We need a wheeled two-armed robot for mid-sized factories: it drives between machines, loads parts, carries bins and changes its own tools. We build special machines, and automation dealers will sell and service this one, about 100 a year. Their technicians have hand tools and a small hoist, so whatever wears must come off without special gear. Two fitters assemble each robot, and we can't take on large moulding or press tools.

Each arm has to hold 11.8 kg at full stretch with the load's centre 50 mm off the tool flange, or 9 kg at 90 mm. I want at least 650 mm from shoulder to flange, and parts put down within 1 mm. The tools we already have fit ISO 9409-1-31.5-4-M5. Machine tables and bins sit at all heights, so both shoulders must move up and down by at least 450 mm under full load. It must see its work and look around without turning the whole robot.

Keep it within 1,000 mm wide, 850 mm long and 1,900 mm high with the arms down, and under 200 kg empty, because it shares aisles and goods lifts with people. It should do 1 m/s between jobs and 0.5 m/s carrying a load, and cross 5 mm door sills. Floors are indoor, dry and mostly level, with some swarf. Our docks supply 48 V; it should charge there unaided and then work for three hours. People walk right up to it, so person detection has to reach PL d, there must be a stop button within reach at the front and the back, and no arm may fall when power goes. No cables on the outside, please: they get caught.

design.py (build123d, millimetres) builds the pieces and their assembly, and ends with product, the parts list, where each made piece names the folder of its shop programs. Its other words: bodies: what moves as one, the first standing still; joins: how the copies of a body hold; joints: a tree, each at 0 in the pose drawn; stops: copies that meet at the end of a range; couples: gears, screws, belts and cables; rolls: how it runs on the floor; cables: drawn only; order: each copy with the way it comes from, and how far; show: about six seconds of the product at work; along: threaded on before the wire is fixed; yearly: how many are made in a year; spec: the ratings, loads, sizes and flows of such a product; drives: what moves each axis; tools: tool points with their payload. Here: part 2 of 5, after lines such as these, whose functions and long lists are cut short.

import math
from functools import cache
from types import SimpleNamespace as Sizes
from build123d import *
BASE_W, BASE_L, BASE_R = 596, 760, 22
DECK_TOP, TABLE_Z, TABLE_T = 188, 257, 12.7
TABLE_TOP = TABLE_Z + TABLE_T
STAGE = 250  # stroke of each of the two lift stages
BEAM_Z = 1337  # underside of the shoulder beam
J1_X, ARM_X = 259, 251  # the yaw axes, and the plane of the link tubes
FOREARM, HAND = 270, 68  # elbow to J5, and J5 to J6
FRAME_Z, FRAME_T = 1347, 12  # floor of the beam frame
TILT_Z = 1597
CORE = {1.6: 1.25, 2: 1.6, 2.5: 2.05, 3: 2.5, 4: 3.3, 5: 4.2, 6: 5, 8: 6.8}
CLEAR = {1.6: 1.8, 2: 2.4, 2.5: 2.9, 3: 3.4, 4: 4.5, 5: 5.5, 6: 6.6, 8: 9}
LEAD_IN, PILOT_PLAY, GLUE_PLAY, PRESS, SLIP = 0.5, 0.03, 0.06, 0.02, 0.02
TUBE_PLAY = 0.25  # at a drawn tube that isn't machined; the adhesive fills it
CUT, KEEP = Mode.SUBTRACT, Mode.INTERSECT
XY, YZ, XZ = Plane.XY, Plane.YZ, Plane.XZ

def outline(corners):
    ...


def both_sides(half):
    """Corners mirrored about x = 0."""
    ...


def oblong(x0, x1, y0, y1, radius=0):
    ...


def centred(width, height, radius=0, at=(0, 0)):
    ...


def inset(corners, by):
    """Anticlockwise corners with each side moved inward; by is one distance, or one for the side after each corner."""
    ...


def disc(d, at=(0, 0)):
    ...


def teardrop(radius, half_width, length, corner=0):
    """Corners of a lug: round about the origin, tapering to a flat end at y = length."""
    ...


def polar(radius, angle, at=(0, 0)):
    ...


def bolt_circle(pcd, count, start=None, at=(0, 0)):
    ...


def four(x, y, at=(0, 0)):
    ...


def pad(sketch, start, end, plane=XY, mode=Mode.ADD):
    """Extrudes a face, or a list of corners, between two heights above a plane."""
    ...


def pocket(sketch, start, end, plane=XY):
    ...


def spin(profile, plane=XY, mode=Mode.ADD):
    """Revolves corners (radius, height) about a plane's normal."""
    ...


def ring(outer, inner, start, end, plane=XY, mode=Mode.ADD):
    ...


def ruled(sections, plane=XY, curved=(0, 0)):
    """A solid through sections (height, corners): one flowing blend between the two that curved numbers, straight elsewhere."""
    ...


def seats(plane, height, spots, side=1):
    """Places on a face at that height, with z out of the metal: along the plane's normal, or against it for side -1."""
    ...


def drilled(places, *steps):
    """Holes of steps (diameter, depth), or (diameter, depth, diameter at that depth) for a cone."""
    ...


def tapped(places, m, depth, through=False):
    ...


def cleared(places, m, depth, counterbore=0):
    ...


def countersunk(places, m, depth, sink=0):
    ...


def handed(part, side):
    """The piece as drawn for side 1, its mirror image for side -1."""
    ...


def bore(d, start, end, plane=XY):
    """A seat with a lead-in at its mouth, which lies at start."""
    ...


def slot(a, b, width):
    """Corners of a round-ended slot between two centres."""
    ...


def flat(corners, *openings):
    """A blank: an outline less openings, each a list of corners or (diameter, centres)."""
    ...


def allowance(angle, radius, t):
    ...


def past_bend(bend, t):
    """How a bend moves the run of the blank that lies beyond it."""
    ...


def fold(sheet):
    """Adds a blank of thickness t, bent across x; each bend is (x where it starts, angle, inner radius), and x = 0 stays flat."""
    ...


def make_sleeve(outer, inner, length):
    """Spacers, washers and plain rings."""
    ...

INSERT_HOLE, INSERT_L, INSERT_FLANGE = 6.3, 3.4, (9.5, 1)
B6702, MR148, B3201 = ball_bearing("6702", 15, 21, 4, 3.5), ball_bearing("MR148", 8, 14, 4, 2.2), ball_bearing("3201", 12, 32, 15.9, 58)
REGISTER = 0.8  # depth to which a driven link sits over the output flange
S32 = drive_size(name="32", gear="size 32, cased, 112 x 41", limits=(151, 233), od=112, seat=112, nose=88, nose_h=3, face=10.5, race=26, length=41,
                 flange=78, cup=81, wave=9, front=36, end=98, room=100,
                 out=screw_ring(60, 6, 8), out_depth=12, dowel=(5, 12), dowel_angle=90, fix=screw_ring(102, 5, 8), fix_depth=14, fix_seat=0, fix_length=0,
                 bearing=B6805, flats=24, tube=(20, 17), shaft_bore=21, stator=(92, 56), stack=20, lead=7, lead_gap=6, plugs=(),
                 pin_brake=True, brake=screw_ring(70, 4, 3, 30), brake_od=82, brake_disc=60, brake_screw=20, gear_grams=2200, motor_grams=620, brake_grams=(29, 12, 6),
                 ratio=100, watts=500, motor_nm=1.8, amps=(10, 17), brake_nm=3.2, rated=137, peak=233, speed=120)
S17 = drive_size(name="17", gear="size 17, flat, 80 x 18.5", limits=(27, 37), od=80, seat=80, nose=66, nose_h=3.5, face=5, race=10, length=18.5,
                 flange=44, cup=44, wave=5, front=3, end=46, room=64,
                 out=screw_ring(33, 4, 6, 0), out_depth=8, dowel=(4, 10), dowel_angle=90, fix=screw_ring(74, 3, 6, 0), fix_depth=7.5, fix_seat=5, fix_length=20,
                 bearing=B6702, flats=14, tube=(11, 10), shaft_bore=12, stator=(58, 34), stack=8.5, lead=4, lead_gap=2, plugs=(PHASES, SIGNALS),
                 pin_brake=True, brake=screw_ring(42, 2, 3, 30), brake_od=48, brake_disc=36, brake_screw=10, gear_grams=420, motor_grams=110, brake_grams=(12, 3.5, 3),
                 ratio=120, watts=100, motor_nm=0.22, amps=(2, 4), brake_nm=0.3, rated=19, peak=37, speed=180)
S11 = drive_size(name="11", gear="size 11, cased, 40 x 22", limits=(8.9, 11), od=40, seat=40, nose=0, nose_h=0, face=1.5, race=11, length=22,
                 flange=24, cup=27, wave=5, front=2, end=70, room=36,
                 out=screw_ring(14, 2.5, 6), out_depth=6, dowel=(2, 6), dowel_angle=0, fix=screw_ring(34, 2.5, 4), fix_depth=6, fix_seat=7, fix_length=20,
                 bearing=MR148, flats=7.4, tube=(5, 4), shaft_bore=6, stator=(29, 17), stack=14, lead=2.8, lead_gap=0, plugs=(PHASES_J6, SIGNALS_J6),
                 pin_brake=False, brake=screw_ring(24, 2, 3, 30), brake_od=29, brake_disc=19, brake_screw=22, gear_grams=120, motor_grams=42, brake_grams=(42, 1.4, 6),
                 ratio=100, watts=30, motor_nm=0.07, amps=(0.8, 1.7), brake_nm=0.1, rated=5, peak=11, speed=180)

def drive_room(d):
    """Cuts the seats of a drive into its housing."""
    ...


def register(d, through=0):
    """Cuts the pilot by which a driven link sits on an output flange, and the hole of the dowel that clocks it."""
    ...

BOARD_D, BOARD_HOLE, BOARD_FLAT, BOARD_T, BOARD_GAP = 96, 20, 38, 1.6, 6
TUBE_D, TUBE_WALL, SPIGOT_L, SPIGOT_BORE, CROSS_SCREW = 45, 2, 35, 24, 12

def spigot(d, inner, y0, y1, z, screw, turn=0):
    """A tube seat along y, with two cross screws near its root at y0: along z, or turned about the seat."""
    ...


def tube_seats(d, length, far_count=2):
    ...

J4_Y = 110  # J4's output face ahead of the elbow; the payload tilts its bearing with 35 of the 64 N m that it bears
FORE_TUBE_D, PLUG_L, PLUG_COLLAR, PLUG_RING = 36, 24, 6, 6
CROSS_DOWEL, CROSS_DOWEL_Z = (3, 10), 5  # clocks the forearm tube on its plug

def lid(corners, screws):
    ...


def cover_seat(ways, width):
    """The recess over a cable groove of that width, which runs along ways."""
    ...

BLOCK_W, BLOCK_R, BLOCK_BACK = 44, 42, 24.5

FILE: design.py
J6_X = ARM_X + 1
J5_X = J6_X - BLOCK_W / 2 - REGISTER
WRIST_R, WRIST_NECK, WRIST_WAY = 42, 54, 45
WRIST = teardrop(WRIST_R, 22, WRIST_NECK, 3)
WRIST_SCREWS = [(-26, -26), (26, -26), (-15, 45), (15, 45)]
FORE_TUBE = FOREARM - WRIST_NECK - J4_Y - PLUG_COLLAR
FORE_TUBE_BORE, TUBE_SEAT = 30, PLUG_L + 1
SIDE_T = 7.94
BLOCK_SCREWS = [(-30, -11), (-30, 11), (18, -9), (18, 9)]  # (back, up) from the block's centre
BLOCK_WAY, BLOCK_WAY_D = (0, 29), 10  # J6's plugs pass it
WRIST_BENDS, WRIST_GROOVE, WRIST_GROOVE_W = [(0, -26), (-22, -44)], 5.2, 7  # the cable groove
WRIST_COVERED = [(0, -S17.flange / 2 + 4), *WRIST_BENDS]
FLANGE_T = 8.2
BLOCK_Z = BLOCK_R - FLANGE_T  # the block's centre above J6's output face
BLOCK_LID_SCREWS = four(16.5, 15)


def make_forearm_tube():
    with BuildPart() as tube:
        ring(FORE_TUBE_D, FORE_TUBE_BORE, 0, FORE_TUBE)
        for mouth, floor in ((0, TUBE_SEAT), (FORE_TUBE, FORE_TUBE - TUBE_SEAT)):
            bore(FORE_TUBE_D - 2 * TUBE_WALL, mouth, floor)
        cleared(tube_seats(FORE_TUBE_D, FORE_TUBE, PLUG_RING), 3, 4)
        drilled(seats(YZ, -FORE_TUBE_D / 2, [(0, FORE_TUBE - CROSS_DOWEL_Z)], -1), (CROSS_DOWEL[0] + SLIP, 4))
    return tube.part


def make_wrist_housing():
    z = ARM_X - J5_X
    with BuildPart() as housing:
        pad(WRIST, S17.front, S17.end)
        spigot(FORE_TUBE_D - 2 * TUBE_WALL - GLUE_PLAY, 16, WRIST_NECK, WRIST_NECK + PLUG_L, z, 3, turn=90)
        drive_room(S17)
        pocket(disc(16, (0, z)), -WRIST_NECK - PLUG_L, -WRIST_WAY + 2, XZ)
        drilled(seats(XY, S17.end, [(0, WRIST_WAY)]), (11, S17.end - z))
        pocket(slot((0, 25), (0, WRIST_WAY), 13), S17.wall1, S17.end)
        tapped(seats(XY, S17.end, WRIST_SCREWS), 2, 5)
    return housing.part


def make_wrist_lid():
    return lid(WRIST, WRIST_SCREWS)


def block_spots(spots):
    return [(-up, back - HAND) for back, up in spots]


def make_wrist_plate(side):
    back = REGISTER - SIDE_T
    with BuildPart() as plate:
        pad([(-26, 26, 26), (-39, -HAND - 22, 18), (0, -HAND - 48, 22), (28, -HAND - 22, 18), (26, 26, 26)], back, REGISTER)
        register(S17, -back)
        pocket(cover_seat(WRIST_COVERED, WRIST_GROOVE_W), 0, REGISTER)
        way = [(0, 0), *WRIST_BENDS, *block_spots([BLOCK_WAY])]
        for ends in zip(way, way[1:]):
            pocket(slot(*ends, WRIST_GROOVE_W), -WRIST_GROOVE, REGISTER)
        countersunk(seats(XY, back, S17.out.spots + block_spots(BLOCK_SCREWS), -1), 4, SIDE_T)
    return handed(plate.part, side)


def block_seats(spots):
    return seats(YZ, -BLOCK_W / 2, [(back, BLOCK_Z + up) for back, up in spots], -1)


def make_end_block(side):
    """In the frame of J6, z up; the right arm's plate lies against -x."""
    with BuildPart() as block:
        pad(disc(2 * BLOCK_R, (0, BLOCK_Z)), -BLOCK_W / 2, BLOCK_W / 2, YZ)
        pad(oblong(-BLOCK_W, BLOCK_W, -2 * BLOCK_R, BLOCK_BACK), S11.front, S11.end, mode=KEEP)
        drive_room(S11)
        tapped(block_seats(BLOCK_SCREWS), 4, 7.5)
        drilled(block_seats([BLOCK_WAY]), (BLOCK_WAY_D, BLOCK_W / 2 - 10))
        tapped(seats(XY, S11.end, BLOCK_LID_SCREWS), 2, 5)
    return handed(block.part, side)


def make_block_lid():
    return lid(centred(BLOCK_W, 42, 2), BLOCK_LID_SCREWS)


FLANGE_D, FLANGE_PCD, FLANGE_PILOT, PILOT_DEPTH = 40, 31.5, 20, 5.5  # ISO 9409-1-31.5-4-M5


def make_tool_flange():
    r = FLANGE_D / 2
    with BuildPart() as flange:
        spin([(2, -FLANGE_T), (r - 0.5, -FLANGE_T), (r, 0.5 - FLANGE_T), (r, REGISTER), (2, REGISTER)])
        register(S11, FLANGE_T - PILOT_DEPTH)
        bore(FLANGE_PILOT, -FLANGE_T, PILOT_DEPTH - FLANGE_T)
        cleared(seats(XY, PILOT_DEPTH - FLANGE_T, S11.out.spots, -1), 2.5, FLANGE_T)
        tapped(seats(XY, -FLANGE_T, bolt_circle(FLANGE_PCD, 4), -1), 5, FLANGE_T + REGISTER, through=True)
        drilled(seats(XY, -FLANGE_T, [(0, FLANGE_PCD / 2)], -1), (5, FLANGE_T + REGISTER))
    return flange.part


def make_tool_contacts():
    """Lies on the floor of the flange's pilot, between the screw heads."""
    with BuildPart() as contacts:
        ring(8, 0, -2, 0)
        for spot in bolt_circle(4, 4):
            pad(disc(1.5, spot), -3, -2)
    return contacts.part


# ================================================================ lift column
# Three extruded tubes, widest on top
def column_tube(width, corner, inner_corner, m, bottom, top):
    half, deep = width / 2, width / 2 + 15
    port = (corner + inner_corner + 2 * TUBE_T) / 4
    return Sizes(half=half, deep=deep, corner=corner, inner_corner=inner_corner, m=m, bottom=bottom, top=top, length=top - bottom, ports=four(half - port, deep - port))


TUBE_T = 3
CARRIER_Z, CARRIER_T = 1047, 19.05
NUT_L, NUT_FLANGE, NUT_PLATE_T = 42, 10, 12.7
NUT_SEAT = CARRIER_Z - STAGE - NUT_FLANGE
LOWER = column_tube(130, 15, 29, 8, TABLE_TOP, NUT_SEAT - NUT_PLATE_T)
MIDDLE = column_tube(148, 12, 25, 6, 586, CARRIER_Z)
UPPER = column_tube(166, 9, 22, 8, 857, FRAME_Z)
PAD_W, PAD_H, PAD_PITCH, PAD_SINK, PAD_DOWN, PEG_D = 88, 40, 30, 0.9, 22, 12
# The front and left faces run on fixed pads. On the rear and right faces set screws bring a faced steel gib up to a light drag, and take up
# the wear: those of the top row through holes in the next tube, with the lift fully up.
PAD_TURNS, GIB_TURNS = (0, 270), (90, 180)
PAD_T, GIB_T, FACING_T = 5.98, 3.04, 2.6
GIB_PEGS, GIB_PEG_D, GIB_PEG_LEAD, PEG_PRESS = (-12, 12), 10, 0.3, 0.06
TOP_SETTERS, BOTTOM_SETTERS, SETTER, KEY_HOLE = (-24, 24), (-33, 33), (5, 5), 3.5
MIDDLE.pad_screw, UPPER.pad_screw = 27, 35
COLUMN_WAY, COLUMN_WAY_D = (9, 61), 29  # where the trunk cables pass the carrier
TABLE_WAY, TABLE_WAY_D = (-22, -48), 32
BAND_W, BAND_T, BAND_CLAMP_Z = 28, 9, 660  # the trunk cables, bonded side by side, and their clamp in the lower tube
BAND_SCREWS = [(-BAND_W / 2 - 4.5, 0), (BAND_W / 2 + 4.5, 0)]
EDGE_HOLES = [(x, 38 + k * 54) for x in (-73, 73) for k in range(5)]  # M4, for clips along the upper tube's edges


def octagon(half, deep, corner, radius=0):
    return both_sides([(half - corner, -deep, radius), (half, corner - deep, radius), (half, deep - corner, radius), (half - corner, deep, radius)])


def tube_outline(tube):
    return octagon(tube.half, tube.deep, tube.corner, 4)


def tube_hollow(tube):
    return octagon(tube.half - TUBE_T, tube.deep - TUBE_T, tube.inner_corner, 4)


def tube_faces(tube, z, turns, out=0, across=(0,)):
    """Places on those faces of a tube, z outward."""
    return [Rot(0, 0, turn) * Pos(x, -(tube.half if turn % 180 else tube.deep) - out, z) * Rot(90, 0, 0) for turn in turns for x in across]


def make_column_tube(tube):
    with BuildPart() as part:
        pad(flat(tube_outline(tube), tube_hollow(tube), (CORE[tube.m], tube.ports)), 0, tube.length)
        drilled(seats(XY, tube.length, tube.ports), (tube.m, 22))
        if tube is LOWER:
            drilled(seats(XY, 0, tube.ports, -1), (tube.m, 22))
            cleared(seats(XZ, tube.deep, around(BAND_SCREWS, (COLUMN_WAY[0], BAND_CLAMP_Z - tube.bottom))), 3, TUBE_T)
        else:
            cleared(tube_faces(tube, tube.pad_screw, PAD_TURNS + GIB_TURNS), 4, TUBE_T)
            tapped(tube_faces(tube, tube.pad_screw, GIB_TURNS, across=BOTTOM_SETTERS), SETTER[0], TUBE_T, through=True)
            inner_row = (LOWER if tube is MIDDLE else MIDDLE).top - PAD_DOWN
            drilled(tube_faces(tube, inner_row - tube.bottom, GIB_TURNS, across=TOP_SETTERS), (KEY_HOLE, TUBE_T))
        if tube is UPPER:
            tapped(seats(XZ, tube.deep, EDGE_HOLES), 4, 3.5)
        else:
            row = tube.length - PAD_DOWN
            tapped(tube_faces(tube, row, PAD_TURNS, across=(-PAD_PITCH, PAD_PITCH)), 3, TUBE_T, through=True)
            drilled(tube_faces(tube, row, PAD_TURNS), (PEG_D, TUBE_T))
            drilled(tube_faces(tube, row, GIB_TURNS, across=GIB_PEGS), (GIB_PEG_D, TUBE_T))
    return part.part


def make_top_pad():
    """Slide pad on the outside of an inner tube; its peg takes the drag."""
    with BuildPart() as slider:
        pad(centred(PAD_W, PAD_H, 4), 0, PAD_T)
        ring(PEG_D - 0.1, 0, 0.2 - TUBE_T, 0)
        countersunk(seats(XY, PAD_T, [(-PAD_PITCH, 0), (PAD_PITCH, 0)]), 3, PAD_T, PAD_SINK)
    return slider.part


def make_bottom_pad():
    """Slide pad on the inside of an outer tube."""
    with BuildPart() as slider:
        pad(centred(PAD_W, PAD_H, 4), 0, PAD_T)
        drilled(seats(XY, 0, [(0, 0)], -1), (INSERT_FLANGE[0] + 0.5, PAD_T - INSERT_L), (INSERT_HOLE, PAD_T))
    return slider.part


def in_row(xs):
    return [(x, 0) for x in xs]


def make_gib():
    """In the top row its own set screws stand on the inner tube; in the bottom row those of the outer tube push it, and the middle screw locks it."""
    with BuildPart() as gib:
        pad(centred(PAD_W, PAD_H, 4), 0, GIB_T)
        drilled(seats(XY, GIB_T, in_row(GIB_PEGS)), (GIB_PEG_D, GIB_T))
        tapped(seats(XY, GIB_T, in_row(TOP_SETTERS)), SETTER[0], GIB_T, through=True)
        tapped(seats(XY, GIB_T, [(0, 0)]), 4, GIB_T, through=True)
    return gib.part


def facing_peg(top):
    """In the top row the pegs go on through the tube's wall, and take the drag."""
    return PAD_T - FACING_T + TUBE_T - 0.2 if top else GIB_T - 0.2


def make_gib_facing(top):
    r, length = (GIB_PEG_D + PEG_PRESS) / 2, facing_peg(top)
    with BuildPart() as facing:
        pad(centred(PAD_W, PAD_H, 4), 0, FACING_T)
        for x in GIB_PEGS:
            spin([(0, 0), (r, 0), (r, GIB_PEG_LEAD - length), (r - GIB_PEG_LEAD, -length), (0, -length)], Plane((x, 0, 0)))
        cleared(seats(XY, FACING_T, in_row(TOP_SETTERS if top else [0])), SETTER[0] if top else 4, FACING_T)
    return facing.part


# ---------------------------------------------------------------- lift drive
# The servo rides on the middle tube. Its two screws turn in opposite senses: one climbs out of a nut on the lower tube, one lifts the beam.
MODULE, GEAR_TEETH, PINION_TEETH, BACKLASH, GEAR_W, GEAR_HUB = 2, 36, 18, 0.12, 14, 4
LEAD, SCREW_D, NUT_D, NUT_FLANGE_D, NUT_FLATS = 4, 16, 28, 48, 40
BEAM_SCREW = (28, 0)
BASE_SCREW = polar(MODULE * GEAR_TEETH, 210, BEAM_SCREW)
LIFT_MOTOR = polar(MODULE * (GEAR_TEETH + PINION_TEETH) / 2, 85, BASE_SCREW)
RODS, ROD_D = [(BEAM_SCREW[0], y) for y in (-46, 46)], 12
NUT_BOLTS = bolt_circle(38, 4)
MOTOR_BOLTS, MOTOR_SHAFT_L, MOTOR_SINK = bolt_circle(70, 4), 30, 8  # 60 mm servo flange with plain holes and a 14 x 30 shaft, sunk in the carrier
RETAINER_D, RETAINER_T, RETAINER_SCREWS = 50, 3.04, bolt_circle(41, 6, 90)
CONDUIT_D, CONDUIT_BORE, CONDUIT_Z, CONDUIT_L = 25, 22, 900, 465  # hangs from the beam, and leads its cables past the gears
YOKE_Z = CARRIER_Z - NUT_L + NUT_FLANGE
ROD_L = FRAME_Z - YOKE_Z - NUT_PLATE_T
GEAR_TOP = CARRIER_T + GEAR_HUB + GEAR_W
NUT_PLATE_PORTS = [p for p in LOWER.ports if p[1] < 0]


def around(spots, at):
    return [(at[0] + x, at[1] + y) for x, y in spots]


def make_nut_plate():
    a, b, c = LOWER.half, LOWER.deep, LOWER.corner
    with BuildPart() as plate:
        pad([(c - a, -b, 4), (a - c, -b, 4), (a, c - b, 4), (a, 21 - b, 2), (4, 21 - b, 10), (-8, -14, 6), (-a, -14, 2), (-a, c - b, 4)], 0, NUT_PLATE_T)
        bore(NUT_D + 0.1, NUT_PLATE_T, 0, Plane((*BASE_SCREW, 0)))
        tapped(seats(XY, NUT_PLATE_T, around(NUT_BOLTS, BASE_SCREW)), 5, NUT_PLATE_T, through=True)
        cleared(seats(XY, NUT_PLATE_T, NUT_PLATE_PORTS), 8, NUT_PLATE_T)
    return plate.part


def make_nut_yoke():
    with BuildPart() as yoke:
        pad(both_sides([(8, -54, 6), (NUT_FLATS / 2, -20, 20), (NUT_FLATS / 2, 20, 20), (8, 54, 6)]), 0, NUT_PLATE_T)
        bore(NUT_D + 0.1, 0, NUT_PLATE_T)
        tapped(seats(XY, 0, NUT_BOLTS, -1), 5, NUT_PLATE_T, through=True)
        cleared(seats(XY, 0, [(0, y) for _, y in RODS], -1), 6, NUT_PLATE_T)
    return yoke.part


def make_push_rod():
    with BuildPart() as rod:
        ring(ROD_D, 0, 0, ROD_L)
        tapped(seats(XY, ROD_L, [(0, 0)]) + seats(XY, 0, [(0, 0)], -1), 6, 15)
    return rod.part


def make_carrier():
    with BuildPart() as carrier:
        pad(tube_outline(MIDDLE), 0, CARRIER_T)
        for at in (BASE_SCREW, BEAM_SCREW):
            bore(B3201.seat, CARRIER_T, CARRIER_T - B3201.width, Plane((*at, 0)))
            drilled(seats(XY, CARRIER_T, [at]), (25, CARRIER_T))
            tapped(seats(XY, CARRIER_T, around(RETAINER_SCREWS, at)), 3, 8)
        for d, spots in ((50 + PILOT_PLAY, [LIFT_MOTOR]), (ROD_D + 2, RODS), (COLUMN_WAY_D, [COLUMN_WAY])):
            drilled(seats(XY, CARRIER_T, spots), (d, CARRIER_T))
        pocket(centred(61, 61, 3.5, LIFT_MOTOR), 0, MOTOR_SINK)
        tapped(seats(XY, CARRIER_T, around(MOTOR_BOLTS, LIFT_MOTOR)), 5, CARRIER_T - MOTOR_SINK, through=True)
        cleared(seats(XY, CARRIER_T, MIDDLE.ports), 6, CARRIER_T)
    return carrier.part


def make_retainer():
    with BuildPart() as retainer:
        ring(RETAINER_D, 26, 0, RETAINER_T)
        countersunk(seats(XY, RETAINER_T, RETAINER_SCREWS), 3, RETAINER_T)
    return retainer.part


def gear_outline(teeth):
    """Involute teeth of 20 degrees, the first on +x."""
    pitch, pressure = MODULE * teeth / 2, math.radians(20)
    base, tip, root = pitch * math.cos(pressure), pitch + MODULE, pitch - 1.25 * MODULE
    involute = lambda r: math.tan(a := math.acos(min(base / r, 1))) - a
    half = lambda r: math.degrees((math.pi * MODULE / 2 - BACKLASH) / (2 * pitch) + involute(pitch) - involute(r))
    radii = [max(base, root) + (tip - max(base, root)) * k / 4 for k in range(5)]
    edges = []
    for middle in (360 * k / teeth for k in range(teeth)):
        rising, falling = ([Vector(*polar(r, middle + way * half(r))) for r in radii[::-way]] for way in (-1, 1))
        foot, next_foot = Vector(*polar(root, middle + half(root))), Vector(*polar(root, middle + 360 / teeth - half(root)))
        edges += [Edge.make_line(Vector(*polar(root, middle - half(root))), rising[0]), Edge.make_spline(rising), Edge.make_line(rising[-1], falling[0]),
                  Edge.make_spline(falling), Edge.make_line(falling[-1], foot), Edge.make_line(foot, next_foot)]
    return Face(Wire(edges))


def keyed_bore(d, key, start, end):
    """A bore with a DIN 6885 keyway toward +x."""
    ring(d, 0, start, end, mode=CUT)
    pocket(oblong(0, d / 2 + 0.45 * key, -key / 2, key / 2), start, end)


def make_lift_gear():
    with BuildPart() as gear:
        pad(gear_outline(GEAR_TEETH), GEAR_HUB, GEAR_HUB + GEAR_W)
        ring(18, 0, 0, GEAR_HUB)
        keyed_bore(B3201.bore + PRESS, 4, 0, GEAR_HUB + GEAR_W)
    return gear.part


def make_lift_pinion():
    with BuildPart() as pinion:
        pad(gear_outline(PINION_TEETH), 0, GEAR_W + 2)
        keyed_bore(14 - PRESS, 5, 0, GEAR_W + 2)
    return pinion.part


KEY_Z, KEY_L = CARRIER_T + GEAR_HUB + 1, 12


def make_gear_key():
    with BuildPart() as key:
        pad(slot((0, KEY_Z + 2), (0, KEY_Z + KEY_L - 2), 4), 3.5, 7.5, YZ)
    return key.part


def make_ball_screw():
    """With its ends machined by the supplier; z = 0 at the carrier's underside."""
    end, shoulder = -STAGE - NUT_L, CARRIER_T - B3201.width
    with BuildPart() as screw:
        spin([(0, end - 6), (12, end - 6), (12, end), (SCREW_D / 2, end), (SCREW_D / 2, shoulder), (6, shoulder), (6, GEAR_TOP + 7), (5.5, GEAR_TOP + 7.5), (0, GEAR_TOP + 7.5)])
        pocket(slot((0, KEY_Z + 2), (0, KEY_Z + KEY_L - 2), 4), 3.5, 7.5, YZ)
    return screw.part


def make_ball_nut():
    """z = 0 is the flange's seat; the body points to -z."""
    with BuildPart() as nut:
        ring(NUT_FLANGE_D, 0, 0, NUT_FLANGE)
        pad(centred(NUT_FLANGE_D + 2, NUT_FLATS), 0, NUT_FLANGE, mode=KEEP)
        ring(NUT_D, 0, NUT_FLANGE - NUT_L, 0)
        ring(SCREW_D + 0.1, 0, -NUT_L, NUT_L, mode=CUT)
        cleared(seats(XY, NUT_FLANGE, NUT_BOLTS), 5, NUT_FLANGE, 5.5)
    return nut.part


def make_lock_nut():
    with BuildPart() as nut:
        pad(centred(19, 19), 0, 7)
        spin([(6, 0), (9, 0), (12, 1), (12, 6), (9, 7), (6, 7)], mode=KEEP)
        drilled(seats(YZ, 9.5, [(0, 3.5)]), (4, 1))
    return nut.part


def make_cable_conduit():
    return make_sleeve(CONDUIT_D, CONDUIT_BORE, CONDUIT_L)


def make_band_clamp():
    """z = 0 lies against the tube's wall."""
    with BuildPart() as clamp:
        pad(centred(BAND_W + 18, 16, 2), 0, BAND_T + 3.5)
        pocket(centred(BAND_W, 16), 0, BAND_T)
        drilled(seats(XY, 0, BAND_SCREWS, -1), (3, 8))
    return clamp.part


def make_lift_motor():
    with BuildPart() as motor:
        pad(octagon(30, 30, 2), -10, 0)
        pad(octagon(30, 30, 8), -125, -10)
        ring(56, 0, -150, -125)
        ring(50, 0, 0, 3)
        ring(14.1, 0, -100, 3, mode=CUT)
        drilled(seats(XY, 0, MOTOR_BOLTS), (CLEAR[5], 10), (10, 150))
    return motor.part


def make_lift_motor_shaft():
    with BuildPart() as shaft:
        ring(14, 0, -99.9, MOTOR_SHAFT_L)
        pad(oblong(0, 9, -2.5, 2.5), MOTOR_SHAFT_L - GEAR_W - 1, MOTOR_SHAFT_L - 1)
    return shaft.part


# ================================================================ beam frame
FRAME_HALF, FRAME_LEG, FRAME_H = 330, 6, 63
BEAM_HALF, BEAM_DEPTH, BEAM_WALL = 436, 112, 2.65
FRAME_SIDE = BEAM_DEPTH - BEAM_WALL
FRAME_SECTION = both_sides([(FRAME_SIDE - 6, 0), (FRAME_SIDE, 6), (FRAME_SIDE, FRAME_H), (FRAME_SIDE - FRAME_LEG, FRAME_H), (FRAME_SIDE - FRAME_LEG, FRAME_T, 3)])
FRAME_PLAN = both_sides([(270, -FRAME_SIDE), (FRAME_HALF, -62), (FRAME_HALF, 62), (270, FRAME_SIDE)])
SHELL_SCREWS = [(x, 55) for x in (-250, -140, 140, 250)]
NECK_FEET = four(80, 13)
HUB_BOARD, HUB_AT, HUB_HOLES, HUB_GAP = (84, 130), (-146, 0), four(36, 59), BOARD_GAP
HUB_PORTS = {"power trunk": (20, 40), "signal trunk": (-15, 40), "left arm": (-25, -10), "right arm": (25, -10),
             "pan servo": (20, -47), "tilt servo": (5, -47), "stop trunk": (-15, -47)}
SERVO_D, SERVO_L, SERVO_HORN, HORN_D, SERVO_BORE = 40, 30, 2, 26, 13
SERVO_SCREWS, HORN_SCREWS = bolt_circle(30, 4), bolt_circle(20, 4)
PAN_Z = 1503
BRIDGE_T, BRIDGE_W, BRIDGE_WAY, BRIDGE_TOP = 3.04, 124, 16, PAN_Z - SERVO_L - SERVO_HORN


def make_beam_frame():
    """An aluminium channel along x."""
    with BuildPart() as frame:
        pad(FRAME_SECTION, -FRAME_HALF, FRAME_HALF, YZ)
        pad(FRAME_PLAN, 0, FRAME_H, mode=KEEP)
        for x in (-J1_X, J1_X):
            bore(S32.nose + PILOT_PLAY, FRAME_T, 0, Plane((x, 0, 0)))
            cleared(seats(XY, FRAME_T, around(S32.fix.spots, (x, 0))), 5, FRAME_T)
        cleared(seats(XY, FRAME_T, UPPER.ports), 8, FRAME_T)
        cleared(seats(XY, FRAME_T, RODS), 6, FRAME_T)
        drilled(seats(XY, FRAME_T, [COLUMN_WAY]), (CONDUIT_D + TUBE_PLAY, FRAME_T))
        tapped(seats(XY, FRAME_T, NECK_FEET), 5, FRAME_T, through=True)
        tapped(seats(XY, FRAME_T, around(HUB_HOLES, HUB_AT)), 4, FRAME_T, through=True)
        for side in (-1, 1):
            tapped(seats(XZ, side * FRAME_SIDE, [(x, y + BEAM_Z - FRAME_Z) for x, y in SHELL_SCREWS], side), 4, FRAME_LEG, through=True)
    return frame.part


def make_distribution_board():
    with BuildPart() as board:
        pad(flat(centred(*HUB_BOARD), (4.3, HUB_HOLES)), 0, BOARD_T)
    return board.part


def neck_bridge_sheet():
    t, r = BRIDGE_T, 4
    bend = allowance(90, r, t)
    top = BRIDGE_W / 2 - t - r
    leg = top + bend + BRIDGE_TOP - FRAME_Z - FRAME_T - 2 * (t + r)
    foot = leg + bend - (BRIDGE_W / 2 + r)  # from a place on the frame to the same place on the blank
    blank = flat(centred(2 * (foot + 92), 50, 4), (CLEAR[3], SERVO_SCREWS), (BRIDGE_WAY, [(0, 0)]), (CLEAR[5], four(foot + NECK_FEET[3][0], NECK_FEET[3][1])))
    return Sizes(t=t, blank=blank, bends=[(leg, 90, r), (-leg, 90, r), (top, -90, r), (-top, -90, r)])


def bent(sheet):
    with BuildPart() as part:
        fold(sheet)
    return part.part


def make_neck_bridge():
    return bent(neck_bridge_sheet())


# ================================================================ neck and head
def make_servo_case():
    """z = 0 is the face of the horn; the case lies toward -z."""
    back = -SERVO_L - SERVO_HORN
    with BuildPart() as case:
        ring(SERVO_D, 0, back, -SERVO_HORN)
        ring(HORN_D + 0.1, 0, -10, 0, mode=CUT)
        ring(SERVO_BORE, 0, back, 0, mode=CUT)
        drilled(seats(XY, back, SERVO_SCREWS, -1), (3, 7))
    return case.part


def make_servo_horn():
    with BuildPart() as horn:
        ring(HORN_D, SERVO_BORE, -9.95, 0)
        drilled(seats(XY, 0, HORN_SCREWS), (3, 7))
    return horn.part


NECK_D, NECK_TOP, NECK_BORE, NECK_FLOOR = 50, 1567, 30, 5
EAR_IN, EAR_OUT, EAR_OVER = 16, 21, 12
FLARE_D, FLARE_Z, FLARE_H = 140, 1512, 24


def ear_seats():
    return seats(YZ, EAR_OUT, around(HORN_SCREWS, (0, TILT_Z - PAN_Z)))


def make_neck():
    shoulder, top = NECK_TOP - PAN_Z, TILT_Z + EAR_OVER - PAN_Z
    with BuildPart() as neck:
        ring(NECK_D, SERVO_BORE, 0, top)
        ring(NECK_BORE, 0, NECK_FLOOR, top, mode=CUT)
        for x0, x1 in ((-NECK_D, EAR_IN), (EAR_OUT, NECK_D)):
            pocket(oblong(x0, x1, -NECK_D, NECK_D), shoulder, top)
        cleared(seats(XY, NECK_FLOOR, HORN_SCREWS), 3, NECK_FLOOR)
        cleared(ear_seats(), 3, EAR_OUT - EAR_IN)
    return neck.part


def make_neck_flare():
    r, hole = FLARE_D / 2, NECK_D / 2 + 0.15
    with BuildPart() as flare:
        spin([(hole, 0), (r, 0), (r, 1.5), (hole + 1.5, 9, 19), (hole + 1.5, FLARE_H + 2), (hole, FLARE_H + 2)])
    return flare.part


# Head pieces: x across, y up from the tilt axis
HEAD_UP, HEAD_FRONT, HEAD_WAIST, HEAD_BACK, HEAD_WALL = 18, 62, -20, -56, 3
HEAD = both_sides([(67, HEAD_UP - 46, 14), (98, HEAD_UP, 14), (67, HEAD_UP + 46, 14)])
EYE_Z, EYE_W, EYE_H, FACE_WALL, WINDOW_T = 48, 86, 19, 2.5, 1.5
CAMERA_W, CAMERA_H, CAMERA_L, CAMERA_EARS = 90, 25, 22, [(x, HEAD_UP) for x in (-53, 53)]
CAMERA_Z = EYE_Z - FACE_WALL - WINDOW_T - 0.5
HEAD_POSTS = [(x, HEAD_UP) for x in (-68, 68)]
RIB_X, RIB_T, SERVO_SEAT = -41, 14, EAR_IN - SERVO_L - SERVO_HORN


def make_head_shell():
    back = inset(HEAD, 10)
    with BuildPart() as shell:
        add(ruled([(HEAD_BACK, back), (HEAD_WAIST, HEAD), (HEAD_FRONT, HEAD)]))
        add(ruled([(HEAD_BACK + HEAD_WALL, inset(HEAD, 9.2 + HEAD_WALL)), (HEAD_WAIST, inset(HEAD, HEAD_WALL)), (HEAD_FRONT, inset(HEAD, HEAD_WALL))]), mode=CUT)
        pocket(oblong(-NECK_D / 2 - 2, NECK_D / 2 + 2, -40, -6), HEAD_BACK, HEAD_FRONT)
        drilled(seats(XY, HEAD_BACK, HEAD_POSTS, -1), (3.4, HEAD_WALL))
    return shell.part


def make_head_face():
    """A six-sided funnel round the camera's slot, with the seats of camera and tilt servo behind it."""
    rim = inset(HEAD, HEAD_WALL + 0.3)
    eye = both_sides([(41, HEAD_UP - 12, 5), (50, HEAD_UP, 5), (41, HEAD_UP + 12, 5)])
    behind = EYE_Z - FACE_WALL
    with BuildPart() as face:
        pad(rim, behind, HEAD_FRONT)
        for at in HEAD_POSTS:
            pad(disc(9, at), HEAD_BACK + HEAD_WALL, behind)
        for at in CAMERA_EARS:
            pad(disc(7, at), CAMERA_Z - 6, behind)
        pad([(-18, 0), (4.5, 0), (4.5, behind), (-18, behind)], RIB_X, RIB_X + RIB_T, YZ)
        pad(disc(SERVO_D), RIB_X, SERVO_SEAT, YZ)
        add(ruled([(EYE_Z, eye), (HEAD_FRONT, inset(rim, 1))]), mode=CUT)
        pocket(slot((EYE_H / 2 - EYE_W / 2, HEAD_UP), (EYE_W / 2 - EYE_H / 2, HEAD_UP), EYE_H), behind, EYE_Z)
        pocket([(-6, behind - 1), (-30, behind - 1), (-30, HEAD_FRONT - 2), (-25, HEAD_FRONT - 3.5)], -NECK_D / 2 - 1.5, NECK_D / 2 + 1.5, YZ)
        cleared(seats(YZ, RIB_X, SERVO_SCREWS, -1), 3, SERVO_SEAT - RIB_X, SERVO_SEAT - 5 - RIB_X)
        drilled(seats(YZ, RIB_X, [(0, 0)], -1), (8, SERVO_SEAT - RIB_X))
        drilled(seats(XY, HEAD_BACK + HEAD_WALL, HEAD_POSTS, -1) + seats(XY, CAMERA_Z - 6, CAMERA_EARS, -1), (2.3, 8))
    return face.part


def make_head_window():
    with BuildPart() as window:
        pad(centred(EYE_W + 8, EYE_H + 6, 3), 0, WINDOW_T)
    return window.part


def camera_body(width, at):
    """A stereo depth camera that looks along +z from z = 0."""
    pad(centred(width, CAMERA_H, 8, at), -CAMERA_L, 0)
    drilled(seats(XY, 0, around([(-25, 0), (-8, 0), (25, 0), (10, 0)], at)), (8, 0.6))


def make_head_camera():
    with BuildPart() as camera:
        camera_body(CAMERA_W, (0, HEAD_UP))
        pad(centred(114, 9, 2, (0, HEAD_UP)), -9, -6)
        drilled(seats(XY, -6, CAMERA_EARS), (3.4, 3))
    return camera.part


# ================================================================ beam covers
# The shell lies as it is formed: x across, y up from the beam's underside, z out from the parting.
BEAM_FLAT, BEAM_END = 303, 45  # half width of the flat front, and depth at which the end facets start
BELT_Y0, BELT_Y1, FASCIA_TOP = 22, 92, 143
DIP_Y, HUMP_Y = 174, 256
CHEST_HALF, CHEST_Y = 95, -188
FORM_LEAN, FORM_EDGE = math.tan(math.radians(3)), 7
FACET = (BEAM_HALF - BEAM_END * FORM_LEAN - BEAM_FLAT) / (BEAM_DEPTH - BEAM_END)
CHEST_NOTCH = both_sides([(89, CHEST_Y - 20), (32, -116, 16)])
RIM_NOTCHES = [(-J1_X, 0, 120, 62), (J1_X, 0, 120, 62), (0, DIP_Y, NECK_D + 6, NECK_D / 2 + 3)]  # x, y, width, depth
TRIM_T = 1.52
WING_SCREWS = [(17, y) for y in (40, 74)]  # back from the fascia's end, and up
SEAM, TAPE = 0.3, 0.04  # left free at a trimmed rim; bonding film

BEAM_RIM = both_sides([(CHEST_HALF, CHEST_Y - 30, 16), (CHEST_HALF, 0, 62), (BEAM_HALF - BELT_Y0, 0, 14), (BEAM_HALF, BELT_Y0, 14), (BEAM_HALF, BELT_Y1, 16),
                       (324, HUMP_Y, 76), (166, HUMP_Y - 6, 18), (114, DIP_Y, 30)])
BEAM_FACETS = {2: 0.72, 3: 1, 4: 0.6, 10: 0.6, 11: 1, 12: 0.72}  # the sides of the rim that slope in toward the front, and how fast

def beam_body(wall, below=0):
    """The solid half beam, less a wall all round."""
    sections = [(z, inset(BEAM_RIM, wall + z * FORM_LEAN)) for z in (-below, BEAM_END - 0.58 * wall)]
    for angle in (0, 30, 60, 90):
        z = BEAM_DEPTH - FORM_EDGE + (FORM_EDGE - wall) * math.sin(math.radians(angle))
        edge = (BEAM_DEPTH - FORM_EDGE) * FORM_LEAN + FORM_EDGE - (FORM_EDGE - wall) * math.cos(math.radians(angle))
        facet = lambda slope: BEAM_END * FORM_LEAN + (z - BEAM_END) * slope + wall * math.hypot(1, slope)
        corners = inset(BEAM_RIM, [facet(FACET * BEAM_FACETS[k]) if k in BEAM_FACETS else edge for k in range(len(BEAM_RIM))])
        radii = [c[2] - 2 - wall if k in BEAM_FACETS or k - 1 in BEAM_FACETS else plain[2] for k, (c, plain) in enumerate(zip(BEAM_RIM, inset(BEAM_RIM, edge)))]
        sections.append((z, [(*c[:2], r) for c, r in zip(corners, radii)]))
    return ruled(sections, curved=(2, 5))


def make_beam_shell():
    with BuildPart() as shell:
        add(beam_body(0))
        add(beam_body(BEAM_WALL, below=2), mode=CUT)
        pocket(centred(3 * BEAM_HALF, 2 * BEAM_HALF), -1, SEAM)
        pocket(oblong(-200, 200, CHEST_Y - 50, CHEST_Y), -5, BEAM_DEPTH + 5)
        pocket(CHEST_NOTCH, BEAM_DEPTH - 10, BEAM_DEPTH + 1)
        for x, y, width, depth in RIM_NOTCHES:
            pocket(centred(width, 30, 0, (x, y)), -1, depth)
        countersunk(seats(XY, BEAM_DEPTH, SHELL_SCREWS), 4, BEAM_WALL)
        drilled(wing_seats(0), (INSERT_HOLE, INSERT_L + 1))
    return shell.part


def fascia_sheet():
    """The white band: flat across the front, folded back along the end facets and round the ends."""
    t, r = TRIM_T, 3
    first = math.degrees(math.atan(1 / FACET))
    second = 87 - first
    setback = lambda angle: r * math.tan(math.radians(angle / 2))
    x1 = BEAM_FLAT + INSERT_L - BEAM_WALL - setback(first)
    x2 = x1 + allowance(first, r, t) + math.hypot(FACET, 1) * (BEAM_DEPTH - BEAM_END) - setback(first) - setback(second)
    end = x2 + allowance(second, r, t) + BEAM_END - 3
    vents = [slot((side * x, 44), (side * (x - 8), 59), 2.8 - k * 0.1) for side in (-1, 1) for k in range(13) for x in [134 + k * 10]]
    holes = [(side * (end - back), y) for side in (-1, 1) for back, y in WING_SCREWS]
    blank = flat(both_sides([(96, 74, 20), (126, BELT_Y0, 20), (end, BELT_Y0, 2), (end, BELT_Y1, 2), (294, BELT_Y1, 10), (258, FASCIA_TOP, 30)]), *vents, (CLEAR[4], holes))
    return Sizes(t=t, blank=blank, holes=holes, bends=[(x2, -second, r), (-x2, -second, r), (x1, -first, r), (-x1, -first, r)])


def wing_seats(out):
    """The fascia's screws on the shell, so far outside the inner face of its folded ends."""
    sheet = fascia_sheet()
    wing = lambda x: math.prod((past_bend(b, sheet.t) for b in sheet.bends[::-1] if b[0] * x > 0), start=Pos(0, 0, BEAM_DEPTH + TAPE))
    return [wing(x) * Pos(x, y, out) for x, y in sheet.holes]


def make_fascia():
    return bent(fascia_sheet())


CHEST_PLATE = both_sides([(36, -109, 20), (80, -185, 2), (81, 41, 16)])


def make_chest_plate():
    with BuildPart() as plate:
        pad(CHEST_PLATE, 0, TRIM_T)
    return plate.part


# ================================================================ cowl, collar and tool rests
COWL_W, COWL_L, COWL_R, COWL_WALL = 580, 744, 60, 2.8
COWL_RIM, COWL_EDGE, COWL_H, COWL_DRAFT = 7.5, 7, 84, 4
LEDGE_W, LEDGE_L = 236, 266
TRAY_IN, TRAY_DEPTH = 182, 12  # the wedge-shaped recess on each flank
PANEL_TOP, PANEL_HALF, PANEL_DEPTH = 44, (99, 197), 7  # and the one, with a bevelled border, that the dark panel lies in
COLLAR_W, COLLAR_L, COLLAR_H, COLLAR_WALL, LINER_WALL = 186, 216, 86, 3, 2.5
THROAT = centred(COLLAR_W - 2 * (COLLAR_WALL + LINER_WALL), COLLAR_L - 2 * (COLLAR_WALL + LINER_WALL), 10)
COWL_POSTS, POST_L, POST_D, COWL_SLOT, COLLAR_SEAT = four(104, 70), COWL_H - COWL_WALL, 12, 6.35, 2
COLLAR_Z = TABLE_TOP + COWL_H
COLLAR_NOTCH, EDGE_NOTCH, EDGE_H = (54, 26), (49, 32), 8  # half width and height of the notch's floor, in the collar and in its dark rim
EDGE_TAIL = (82, -97)  # where the rim's cable is glued down the liner's corner


def cowl_edge(angle, wall=0):
    """Height and inset of a point on the rounded rim."""
    reach = COWL_EDGE - wall
    return COWL_RIM + reach * math.sin(math.radians(angle)), COWL_EDGE + COWL_RIM * math.tan(math.radians(COWL_DRAFT)) - reach * math.cos(math.radians(angle))


SLOPE_Z, SLOPE_IN = cowl_edge(70)
SLOPE_RUN, SLOPE_RISE = COWL_L / 2 - SLOPE_IN - LEDGE_L / 2, COWL_H - SLOPE_Z
SLOPE_L = math.hypot(SLOPE_RUN, SLOPE_RISE)
SLOPE_PLANE = Plane((0, -LEDGE_L / 2, COWL_H), x_dir=(0, -SLOPE_RUN, -SLOPE_RISE), z_dir=(0, -SLOPE_RISE, SLOPE_RUN))
PANEL_FOOT = SLOPE_L - 6  # where the recess runs out into the slope
PANEL_TILT = math.degrees(math.atan2(PANEL_DEPTH, PANEL_FOOT - PANEL_TOP))
PANEL_PLANE = Plane(SLOPE_PLANE.location * Pos(PANEL_FOOT) * Rot(0, -PANEL_TILT, 0) * Pos(-PANEL_FOOT))


def cowl_body(wall, below=0):
    """The solid cowl, less a wall all round."""
    foot = centred(COWL_W, COWL_L, COWL_R)
    rim = [cowl_edge(angle, wall) for angle in (COWL_DRAFT, 26, 48, 70)]
    body = ruled([(-below, inset(foot, wall - below * math.tan(math.radians(COWL_DRAFT)))), *((z, inset(foot, by)) for z, by in rim),
                  (COWL_H - wall, inset(centred(LEDGE_W, LEDGE_L, 30), 0.2 * wall))], curved=(1, 4))
    z, by = cowl_edge(70)
    slope, run = (COWL_H - z) / (COWL_W / 2 - by - LEDGE_W / 2), COWL_W / 2 - by - 4 - TRAY_IN
    floor = Plane((COWL_W / 2 - by - 4, 0, z + 4 * slope), x_dir=(0, 1, 0), z_dir=(slope - TRAY_DEPTH / run, 0, 1))
    tray = both_sides([(272, -6, 10), (96, run, 24)])
    recess = ruled([(-wall, inset(tray, -0.3 * wall)), (20, inset(tray, -30 - 1.8 * wall))], floor)
    half = [(PANEL_TOP - 1, -PANEL_HALF[0] - 1, 34), (SLOPE_L + 4, -PANEL_HALF[1] - 5, 4)]
    bed = [*half, *((x, -y, r) for x, y, r in reversed(half))]
    wedge = ruled([(-wall, inset(bed, -0.3 * wall)), (12, inset(bed, -14 - 1.5 * wall))], PANEL_PLANE)
    return body.cut(*(hollow.rotate(Axis.Z, turn) for hollow in (recess, wedge) for turn in (0, 180)))


def make_cowl():
    """The front half."""
    with BuildPart() as cowl:
        add(cowl_body(0))
        add(cowl_body(COWL_WALL, below=2), mode=CUT)
        pocket(centred(2 * COWL_W, 2 * COWL_L), -1, SEAM)
        pocket(THROAT, COWL_H - 10, COWL_H + 1)
        pocket(oblong(-COWL_W, COWL_W, -SEAM, COWL_L), -1, COWL_H + 1)
        for x, y in COWL_POSTS[::2]:
            pocket(slot((x, y), (x, 10), COWL_SLOT), COWL_H - 10, COWL_H + 1)
    return cowl.part


def cowl_panel_sheet():
    """The dark panel on the cowl's front; x runs down the slope."""
    t, r = TRIM_T, 6
    angle = 90 - COWL_DRAFT - math.degrees(math.atan2(SLOPE_RISE, SLOPE_RUN)) + PANEL_TILT
    start = SLOPE_L + 0.6
    end = start + allowance(angle, r, t) + 7.5
    half = [(PANEL_TOP, -PANEL_HALF[0], 34), (start - 3, -PANEL_HALF[1]), (end, -PANEL_HALF[1], 1)]
    return Sizes(t=t, blank=flat([*half, *((x, -y, *rest) for x, y, *rest in reversed(half))]), bends=[(start, -angle, r)])


def make_cowl_panel():
    return bent(cowl_panel_sheet())


REST_T, REST_W, REST_Z0, REST_TOP, REST_X, REST_SCREWS = 3.04, 50, 412, 479, 138, [(y, 424) for y in (-14, 14)]
REST_SINK = 0.5


def rest_seats(x):
    return [p for side in (-1, 1) for p in seats(YZ, side * x, [(y, z - COLLAR_Z) for y, z in REST_SCREWS], -side)]


BED = Plane(Rot(0, 0, 90))  # the collar is drawn a quarter turned, as it lies on the printer


def collar_notch(half, low, plane):
    pocket(both_sides([(half, low, 18), (half + 50, low + 80), (half + 50, low + 100)]), -COLLAR_L, COLLAR_L, plane)


def make_collar():
    neck, flare = centred(COLLAR_W, COLLAR_L, 15.5), (LEDGE_W - COLLAR_W) / 2 - 2
    curve = [(0, flare), (1, flare), (5, 15), (11, 8), (19, 3.5), (28, 0.8), (38, 0), (COLLAR_H, 0)]
    with BuildPart() as collar:
        add(ruled([(z, centred(COLLAR_W + 2 * out, COLLAR_L + 2 * out, 15.5 + 0.58 * out)) for z, out in curve], BED, (1, 6)))
        pocket(inset(neck, COLLAR_WALL), 0, COLLAR_H, BED)
        collar_notch(*COLLAR_NOTCH, YZ)
        cleared(seats(BED, 30, COWL_POSTS), 4, 30, 30 - COLLAR_SEAT)
        cleared([BED.location * p for p in rest_seats(COLLAR_W / 2 - COLLAR_WALL)], 3, COLLAR_WALL)
    return collar.part


def make_collar_liner():
    with BuildPart() as liner:
        pad(flat(centred(COLLAR_W - 2 * COLLAR_WALL - 0.4, COLLAR_L - 2 * COLLAR_WALL - 0.4, 12.3), THROAT), 0, COLLAR_H)
        collar_notch(*COLLAR_NOTCH, XZ)
        countersunk(rest_seats(COLLAR_W / 2 - COLLAR_WALL - LINER_WALL), 3, LINER_WALL, REST_SINK)
    return liner.part


def make_safety_edge():
    """The collar's dark rim. A finger that a tube's end presses on it stops the lift."""
    band = flat(centred(COLLAR_W - 0.4, COLLAR_L - 0.4, 15.3), THROAT)
    with BuildPart() as under:
        pad(centred(COLLAR_W + 2, COLLAR_L + 2), 0, COLLAR_H)
        collar_notch(*COLLAR_NOTCH, XZ)
    with BuildPart() as edge:
        pad(band, 1, COLLAR_H + EDGE_H)
        collar_notch(*EDGE_NOTCH, XZ)
        add(under.part, mode=CUT)
    return edge.part


TOOL_NECK, TOOL_FLATS, TOOL_GROOVE, TOOL_SEAT, TOOL_DROP, REST_PLAY = 31, 22, 6, 28, 1.5, 0.2
TOOL_FACE, TOOL_PILOT, TOOL_PADS = 24, 2.8, (9, 1)
MAGNET_D, MAGNET_T, MAGNET_BACK = 6, 3, 22  # in the root of the fork, under the rim of the tool plate


def tool_rest_sheet():
    """x runs up the collar's side, then outward to a flared fork. The tool's flats run in the fork, and its shoulder drops into the round seat."""
    t, r, gap = REST_T, 12, TOOL_FLATS / 2 + REST_PLAY
    start = REST_TOP - REST_Z0 - t - r
    seat = start + allowance(90, r, t) + REST_X - COLLAR_W / 2 - t - r
    half = [(0, -REST_W / 2, 4), (seat + 25, -REST_W / 2, 4), (seat + 25, -gap - 4, 2), (seat + 17, -gap, 6), (seat - TOOL_NECK / 2 - REST_PLAY, -gap, 3)]
    blank = flat([*half, *((x, -y, *rest) for x, y, *rest in reversed(half))]) - disc(TOOL_SEAT + 2 * REST_PLAY, (seat, 0))
    return Sizes(t=t, blank=blank.face(), bends=[(start, 90, r)])


def make_tool_rest():
    with BuildPart() as rest:
        fold(tool_rest_sheet())
        tapped(seats(XY, 0, [(z - REST_Z0, y) for y, z in REST_SCREWS], -1), 3, REST_T, through=True)
        drilled(seats(YZ, REST_TOP - REST_Z0, [(0, REST_X - COLLAR_W / 2 - MAGNET_BACK)]), (MAGNET_D + 0.2, REST_T))
    return rest.part


def make_magnet():
    return make_sleeve(MAGNET_D, 0, MAGNET_T)


def make_tool_coupling():
    """z = 0 lies on the fork. Its pilot and its driving pin suit the tool flange, ISO 9409-1-31.5-4-M5."""
    pilot, top, pin = FLANGE_PILOT / 2 - 0.025, TOOL_FACE + TOOL_PILOT, 2.48
    with BuildPart() as coupling:
        spin([(0, 0), (22.5, 0), (23, 0.5), (23, 15), (17, 15), (17, 19.5), (19, 19.5), (19, TOOL_FACE), (pilot, TOOL_FACE), (pilot, top - 0.8), (pilot - 0.8, top), (0, top)])
        spin([(0, -TOOL_DROP), (TOOL_SEAT / 2 - 1, -TOOL_DROP), (TOOL_SEAT / 2, 0.6 - TOOL_DROP), (TOOL_SEAT / 2, 0), (0, 0)])
        pad(disc(TOOL_NECK) & outline(centred(TOOL_NECK + 2, TOOL_FLATS)), -TOOL_GROOVE, 0)
        spin([(0, -11), (21, -11), (22, -10), (22, -TOOL_GROOVE - 1.2), (18, -TOOL_GROOVE), (0, -TOOL_GROOVE)])
        spin([(0, TOOL_FACE), (pin, TOOL_FACE), (pin, TOOL_FACE + 4), (pin - 1, TOOL_FACE + 6.5), (0, TOOL_FACE + 6.5)], Plane((0, FLANGE_PCD / 2, 0)))
        pad(disc(3.5, (0, TOOL_FACE - 2.2)), -24, 24, YZ)  # the two studs under its face
        pad(disc(3, (0, -9)), -24, 24, YZ)  # the heads of the screws that lock the bit
        ring(12, 0, -11, -3, mode=CUT)
        ring(TOOL_PADS[0], 0, top - TOOL_PADS[1], top, mode=CUT)
    return coupling.part


def make_tool_pads():
    """An insulating disc with four flush pads, under the flange's spring contacts."""
    with BuildPart() as pads:
        ring(TOOL_PADS[0] - GLUE_PLAY, 0, -TOOL_PADS[1], -0.1)
        for spot in bolt_circle(4, 4):
            pad(disc(2.2, spot), -0.1, 0)
    return pads.part


def make_tool_bit(chuck, chuck_length, bit):
    with BuildPart() as tool:
        spin([(0, -3.5), (6, -3.5), (6, -11), (chuck / 2, -11), (chuck / 2 - 2, -11 - chuck_length), (bit / 2, -11 - chuck_length), (bit / 2, -62), (1, -66), (0, -66)])
    return tool.part


# ================================================================ base
# Each drive wheel shares a rocker with the castor behind it, so all six wheels stay on a ramp or a sill, and the drive wheels keep
# a fixed share of the weight. The rocker pins are the chassis' rear tipping line, so they lie far aft: with both arms stretched back under
# their full load the centre of mass stays 55 ahead of them. Speed is held to 0.6 m/s, and acceleration to 0.5 m/s2, while the arms reach out or carry.
STEEL_T, STEEL_R, FLOOR_Z = 6.35, 8, 19
FLOOR_TOP = FLOOR_Z + STEEL_T
DECK_T, DECK_EDGE = 19.05, 11
DECK_Z = DECK_TOP - DECK_T
WEB_X, WEB_Y, REAR_WEB_Y, WEB_HALF, WEB_FLANGE = 180, 220, 250, 290, 45  # outer faces of the side, front and rear webs
CROSS_WEBS = {0: WEB_Y, 180: REAR_WEB_Y}  # by the turn about z
PANEL_T = 1.9
SKIN_X, SKIN_Y = BASE_W / 2 - PANEL_T, BASE_L / 2 - PANEL_T
WHEEL_D, WHEEL_W, TRACK = 160, 50, 480
AXLE_Z = WHEEL_D / 2
GEARMOTOR_D, GEARMOTOR_BOLTS = 80, bolt_circle(102, 4)
CASTER_AT, CASTER_H, CASTER_D, CASTER_TRAIL, CASTER_BOLTS = (222, 292), 95, 75, 24, four(24, 24)
ROCKER_T, ROCKER_GAP, ROCKER_SWING, CASTER_SHELF_T = 9.53, 1.6, 2.2, 7.94
ROCKER_OUT = ROCKER_GAP + ROCKER_T
PIVOT, ROCKER_NECK = (210, 20), (5, 58)  # behind and above the axle; the edges that meet the rear web
PIN_D, PIVOT_FLANGE, PIVOT_BOLTS = 20, (64, 8), bolt_circle(48, 4)
ROCKER_HUB_D, ROCKER_HUB_L, BUSH_D, BUSH_L, BUSH_FLANGE = 36, 50, 23, 15, (30, 1.5)
PIN_END = ROCKER_HUB_L + 2 * ROCKER_GAP
PAD_SCREWS, PAD_FLANGE, MODULE_T = four(55, 24), (124, 66), 9
PILLAR_XS, PILLAR_OUT, PILLAR_D, PILLAR_BORE = (-110, 0, 110), 27, 30, 7  # these stand over the cross webs' flanges
PILLARS = [(x, y) for x in PILLAR_XS for y in (-WEB_Y - PILLAR_OUT, REAR_WEB_Y + PILLAR_OUT)]
PILLAR_SEAT = 2
INNER_PILLARS = four(195, 70)  # beside the column; these are screwed into the deck
WAIST_W, WAIST_L, WAIST_R, WAIST_T, WAIST_SET = 470, 690, 40, 1.9, 3
WAIST_LINE = inset(centred(WAIST_W, WAIST_L, WAIST_R), WAIST_T / 2)
# Two safety scanners hang under the table in opposite corners of the waist, and look out through a slit in it; between them they see all round.
# Behind each slit two dark screens shut off the inside.
SCANNER_IN, SCANNER_W, SCANNER_H, SCANNER_BODY, SCANNER_HOOD = 45, 80, 86, 45, (72, 60)
SCANNER_AT, SCANNER_SCREWS = (SCANNER_IN - WAIST_W / 2, SCANNER_IN - WAIST_L / 2), four(22, 22)
SCANNER = Pos(*SCANNER_AT, TABLE_Z) * Rot(0, 0, -45)  # -y looks out at the corner
SCAN_Z, SLIT_H, SLIT_REACH = 200, 18, 190  # the slit runs so far along each wall from the scanner's axis
SCREEN_LEAN, SCREEN_END, SCREEN_FOOT, SCREEN_HEAD = 12, SLIT_REACH + 2, 38, 50  # from the scanner's axis: its far end, and its near end beside hood and body
SCREENS = [SCANNER * Rot(0, 0, 90 + way * (45 + SCREEN_LEAN)) for way in (-1, 1)]  # x runs along the edge of the field
POST_X, POST_W, POST_WALL, POST_GAP = 75, 72, 4.5, 42  # the dark post between two panels
PANEL_SCREW_Z, PANEL_SCREW_X, POST_SCREWS = (67, 119), 27, [(-24, -19), (24, -19)]
POST_PLACES = [Pos(POST_X, -SKIN_Y, 0) * Rot(0, 0, 180), Pos(SKIN_X, 0, 0) * Rot(0, 0, -90)]  # y points outward
NOOK_TURN, NOOK_Z, STOP_Z, STOP_DEPTH = -35, 78, 131, 49  # the stop button's corner
NOOK = Pos(-258, -350, 0) * Rot(0, 0, NOOK_TURN)  # its wall, with -y outward
NOOK_SCREWS, NOOK_WALL = [(-24, 16), (24, 16)], 6
LIDAR_AT, LIDAR_D, LIDAR_SCREWS = (249, -337), 44, [(-23, 23), (23, -23)]
CAMERA_FOOT, CAMERA_AT = [(-25, -32), (25, -32)], (-4, 42.5)
DISPLAY_AT, DISPLAY = (207, 78), (94, 52)
SHELF_T, SHELF_POSTS = 4.76, [(x, y) for x in (-160, 160) for y in (-200, -98)]
SHELF_TOP = FLOOR_TOP + POST_L + SHELF_T
CONTROLS, CONTROL_D, CONTROL_DEPTH = {"Key switch": [-60], "Selector switch": [-120], "Push button": [-90, -150]}, 19, 32  # along the rear waist; reset and rescue buttons
# Two packs aft, the shelf ahead, each under its half of the cowl. The rear pack lifts straight out past the collar, and the other follows it.
BAY_Y = 150
BATTERY, BATTERY_FEET = (260, 60, 215), four(141, 11)
BATTERIES = [(0, BAY_Y + k * (BATTERY[1] / 2 + 1)) for k in (-1, 1)]
POLE_AT, POLE_SIZE, PLUG_SCREWS = (-100, 0), (32, 36, 14), [(0, -12), (0, 12)]
SOCKET_Y, SOCKET_PITCH, PLUG_IN, PLUG_OUT = -100, 22, 8, 10  # all units turn their sockets aft
WEB_WAY, WEB_WAY_D = (155, 124), 28  # x and z of the cable holes in the cross webs
# Each kind of line has a plug that fits no other: what it is, its nose (width, height, corner), grams
PLUG_KINDS = {"Power plug": ("XT60 plug, 48 V 60 A", (15.5, 8, 2.5), 8), "Motor plug": ("M17 hybrid motor plug, 30 A, with brake and encoder poles", (15, 15, 7), 30),
              "Branch plug": ("Mini-Fit plug, two poles, 600 V 9 A", (9.5, 5, 1), 3), "Supply plug": ("Mini-Fit plug, four poles, 600 V 9 A a pole", (9.5, 9.5, 1), 5),
              "Trunk plug": ("Mini-Fit plug, eight poles, 600 V 7 A a pole", (18, 9.5, 1), 9), "Plug": ("Micro-Fit plug, four poles, 24 V 5 A", (7, 7, 1), 3),
              "Coil plug": ("Micro-Fit plug, two poles, 24 V 5 A", (4, 7, 1), 2), "Pilot plug": ("Micro-Fit plug, six poles, for a pack's wake line and management bus", (10, 7, 1), 4),
              "Safety plug": ("M12 plug, A-coded, eight poles, 30 V 2 A", (12, 12, 5.5), 14),
              "Bus plug": ("M8 plug for CAN", (8, 8, 3.6), 7), "Network plug": ("RJ45 plug", (11.7, 8, 0.8), 4), "USB plug": ("USB-C plug with a latch", (8.3, 2.6, 1.1), 3)}


def electric(name, what, size, grams, xs, ports, shelf=False, fins=0):
    """ports: for each kind of plug, the sockets that take it."""
    width, length, _ = size
    row, kinds = width // SOCKET_PITCH, {port: kind for kind, names in ports.items() for port in names}
    sockets = {port: XZ.offset(-length / 2).location * Pos((k % row - (row - 1) / 2) * SOCKET_PITCH, 17 + k // row * 21) * Rot(0, 180, 0) for k, port in enumerate(kinds)}
    return Sizes(name=name, what=what, size=size, grams=grams, spots=[(x, SOCKET_Y - length / 2) for x in xs], sockets=sockets, kinds=kinds, shelf=shelf, fins=fins,
                 feet=[(0, end * (length / 2 + 6)) for end in (-1, 1)], z=SHELF_TOP if shelf else FLOOR_TOP)


ELECTRICS = [
    electric("Main breaker", "DC breaker box 48 V with CAN and two pack ports: two-pole 32 A main, 10 A logic and 4 A HOLD branches, switched 25 A charging branch", (52, 80, 114), 520, [-5],
             {"Power plug": ["drives", "charge", "pack 1", "pack 2"], "Branch plug": ["logic", "hold"], "Pilot plug": ["pilot 1", "pilot 2"], "Coil plug": ["key"], "Bus plug": ["bus"]}, True),
    electric("Contactor", "DC contactor 48 V 100 A, 24 V coil, with mirror contact", (46, 50, 60), 350, [-126, -74], {"Power plug": ["in", "out"], "Plug": ["coil"]}),
    electric("Converter", "DC-DC converter 48 V to 24 V 360 W, with six fused outlets", (66, 100, 74), 720, [-14],
             {"Branch plug": ["in"], "Supply plug": ["relay"], "Plug": ["computer"], "Coil plug": ["front lidar", "rear lidar", "wheels", "lift"]}, fins=6),
    electric("Safety relay", "safety controller PL e with inputs for stop buttons, scanners, safety edge and watchdog, safe speed monitor, and switched 24 V and 48 V outputs", (120, 100, 74), 700, [85],
             {"Supply plug": ["in"], "Branch plug": ["hold"], "Trunk plug": ["trunk"], "Plug": ["coil 1", "coil 2"],
              "Safety plug": ["front stop", "rear stop", "front scanner", "rear scanner", "edge", "buttons", "computer", "wheels", "lift"]}),
    electric("Computer", "passively cooled vision computer 24 V 60 W with four CAN ports and Ethernet", (120, 100, 74), 1600, [-95],
             {"Plug": ["in"], "Safety plug": ["safety"], "Bus plug": ["bus", "trunk"], "Network plug": ["front lidar", "rear lidar"],
              "USB plug": ["display", "front camera", "rear camera", "head camera"]}, True, 10),
    electric("Wheel controller", "two-channel brushless motor controller 48 V 2 x 20 A with 24 V logic supply, safe torque off, encoder outputs, 24 V brake outputs and chopper", (76, 100, 76), 650, [63],
             {"Power plug": ["in", "out"], "Safety plug": ["stop"], "Motor plug": ["left", "right"], "Bus plug": ["bus", "bus on"], "Coil plug": ["logic"]}, True, 6),
    electric("Lift controller", "brushless motor controller 48 V 30 A with 24 V logic supply, CAN, safe torque off, jog input, 24 V brake output and 48 V loop-through", (50, 100, 97), 520, [130],
             {"Power plug": ["in", "trunk"], "Safety plug": ["stop"], "Motor plug": ["motor"], "Bus plug": ["bus", "bus on"], "Coil plug": ["logic"]}, True, 4),
]


def both_ends(spots):
    return [*spots, *((-x, -y) for x, y in spots)]


def on_floor(place, spots):
    return [tuple((place * Pos(*at)).position)[:2] for at in spots]


def feet(shelf):
    return [at for unit in ELECTRICS if unit.shelf == shelf for spot in unit.spots for at in around(unit.feet, spot)]


FLOOR_M4 = feet(False) + both_ends([(CAMERA_AT[0] + x, -SKIN_Y + 1 - y) for x, y in CAMERA_FOOT])
DECK_SCREWS = both_ends([at for place in POST_PLACES for at in on_floor(place, POST_SCREWS)] + on_floor(NOOK, NOOK_SCREWS))
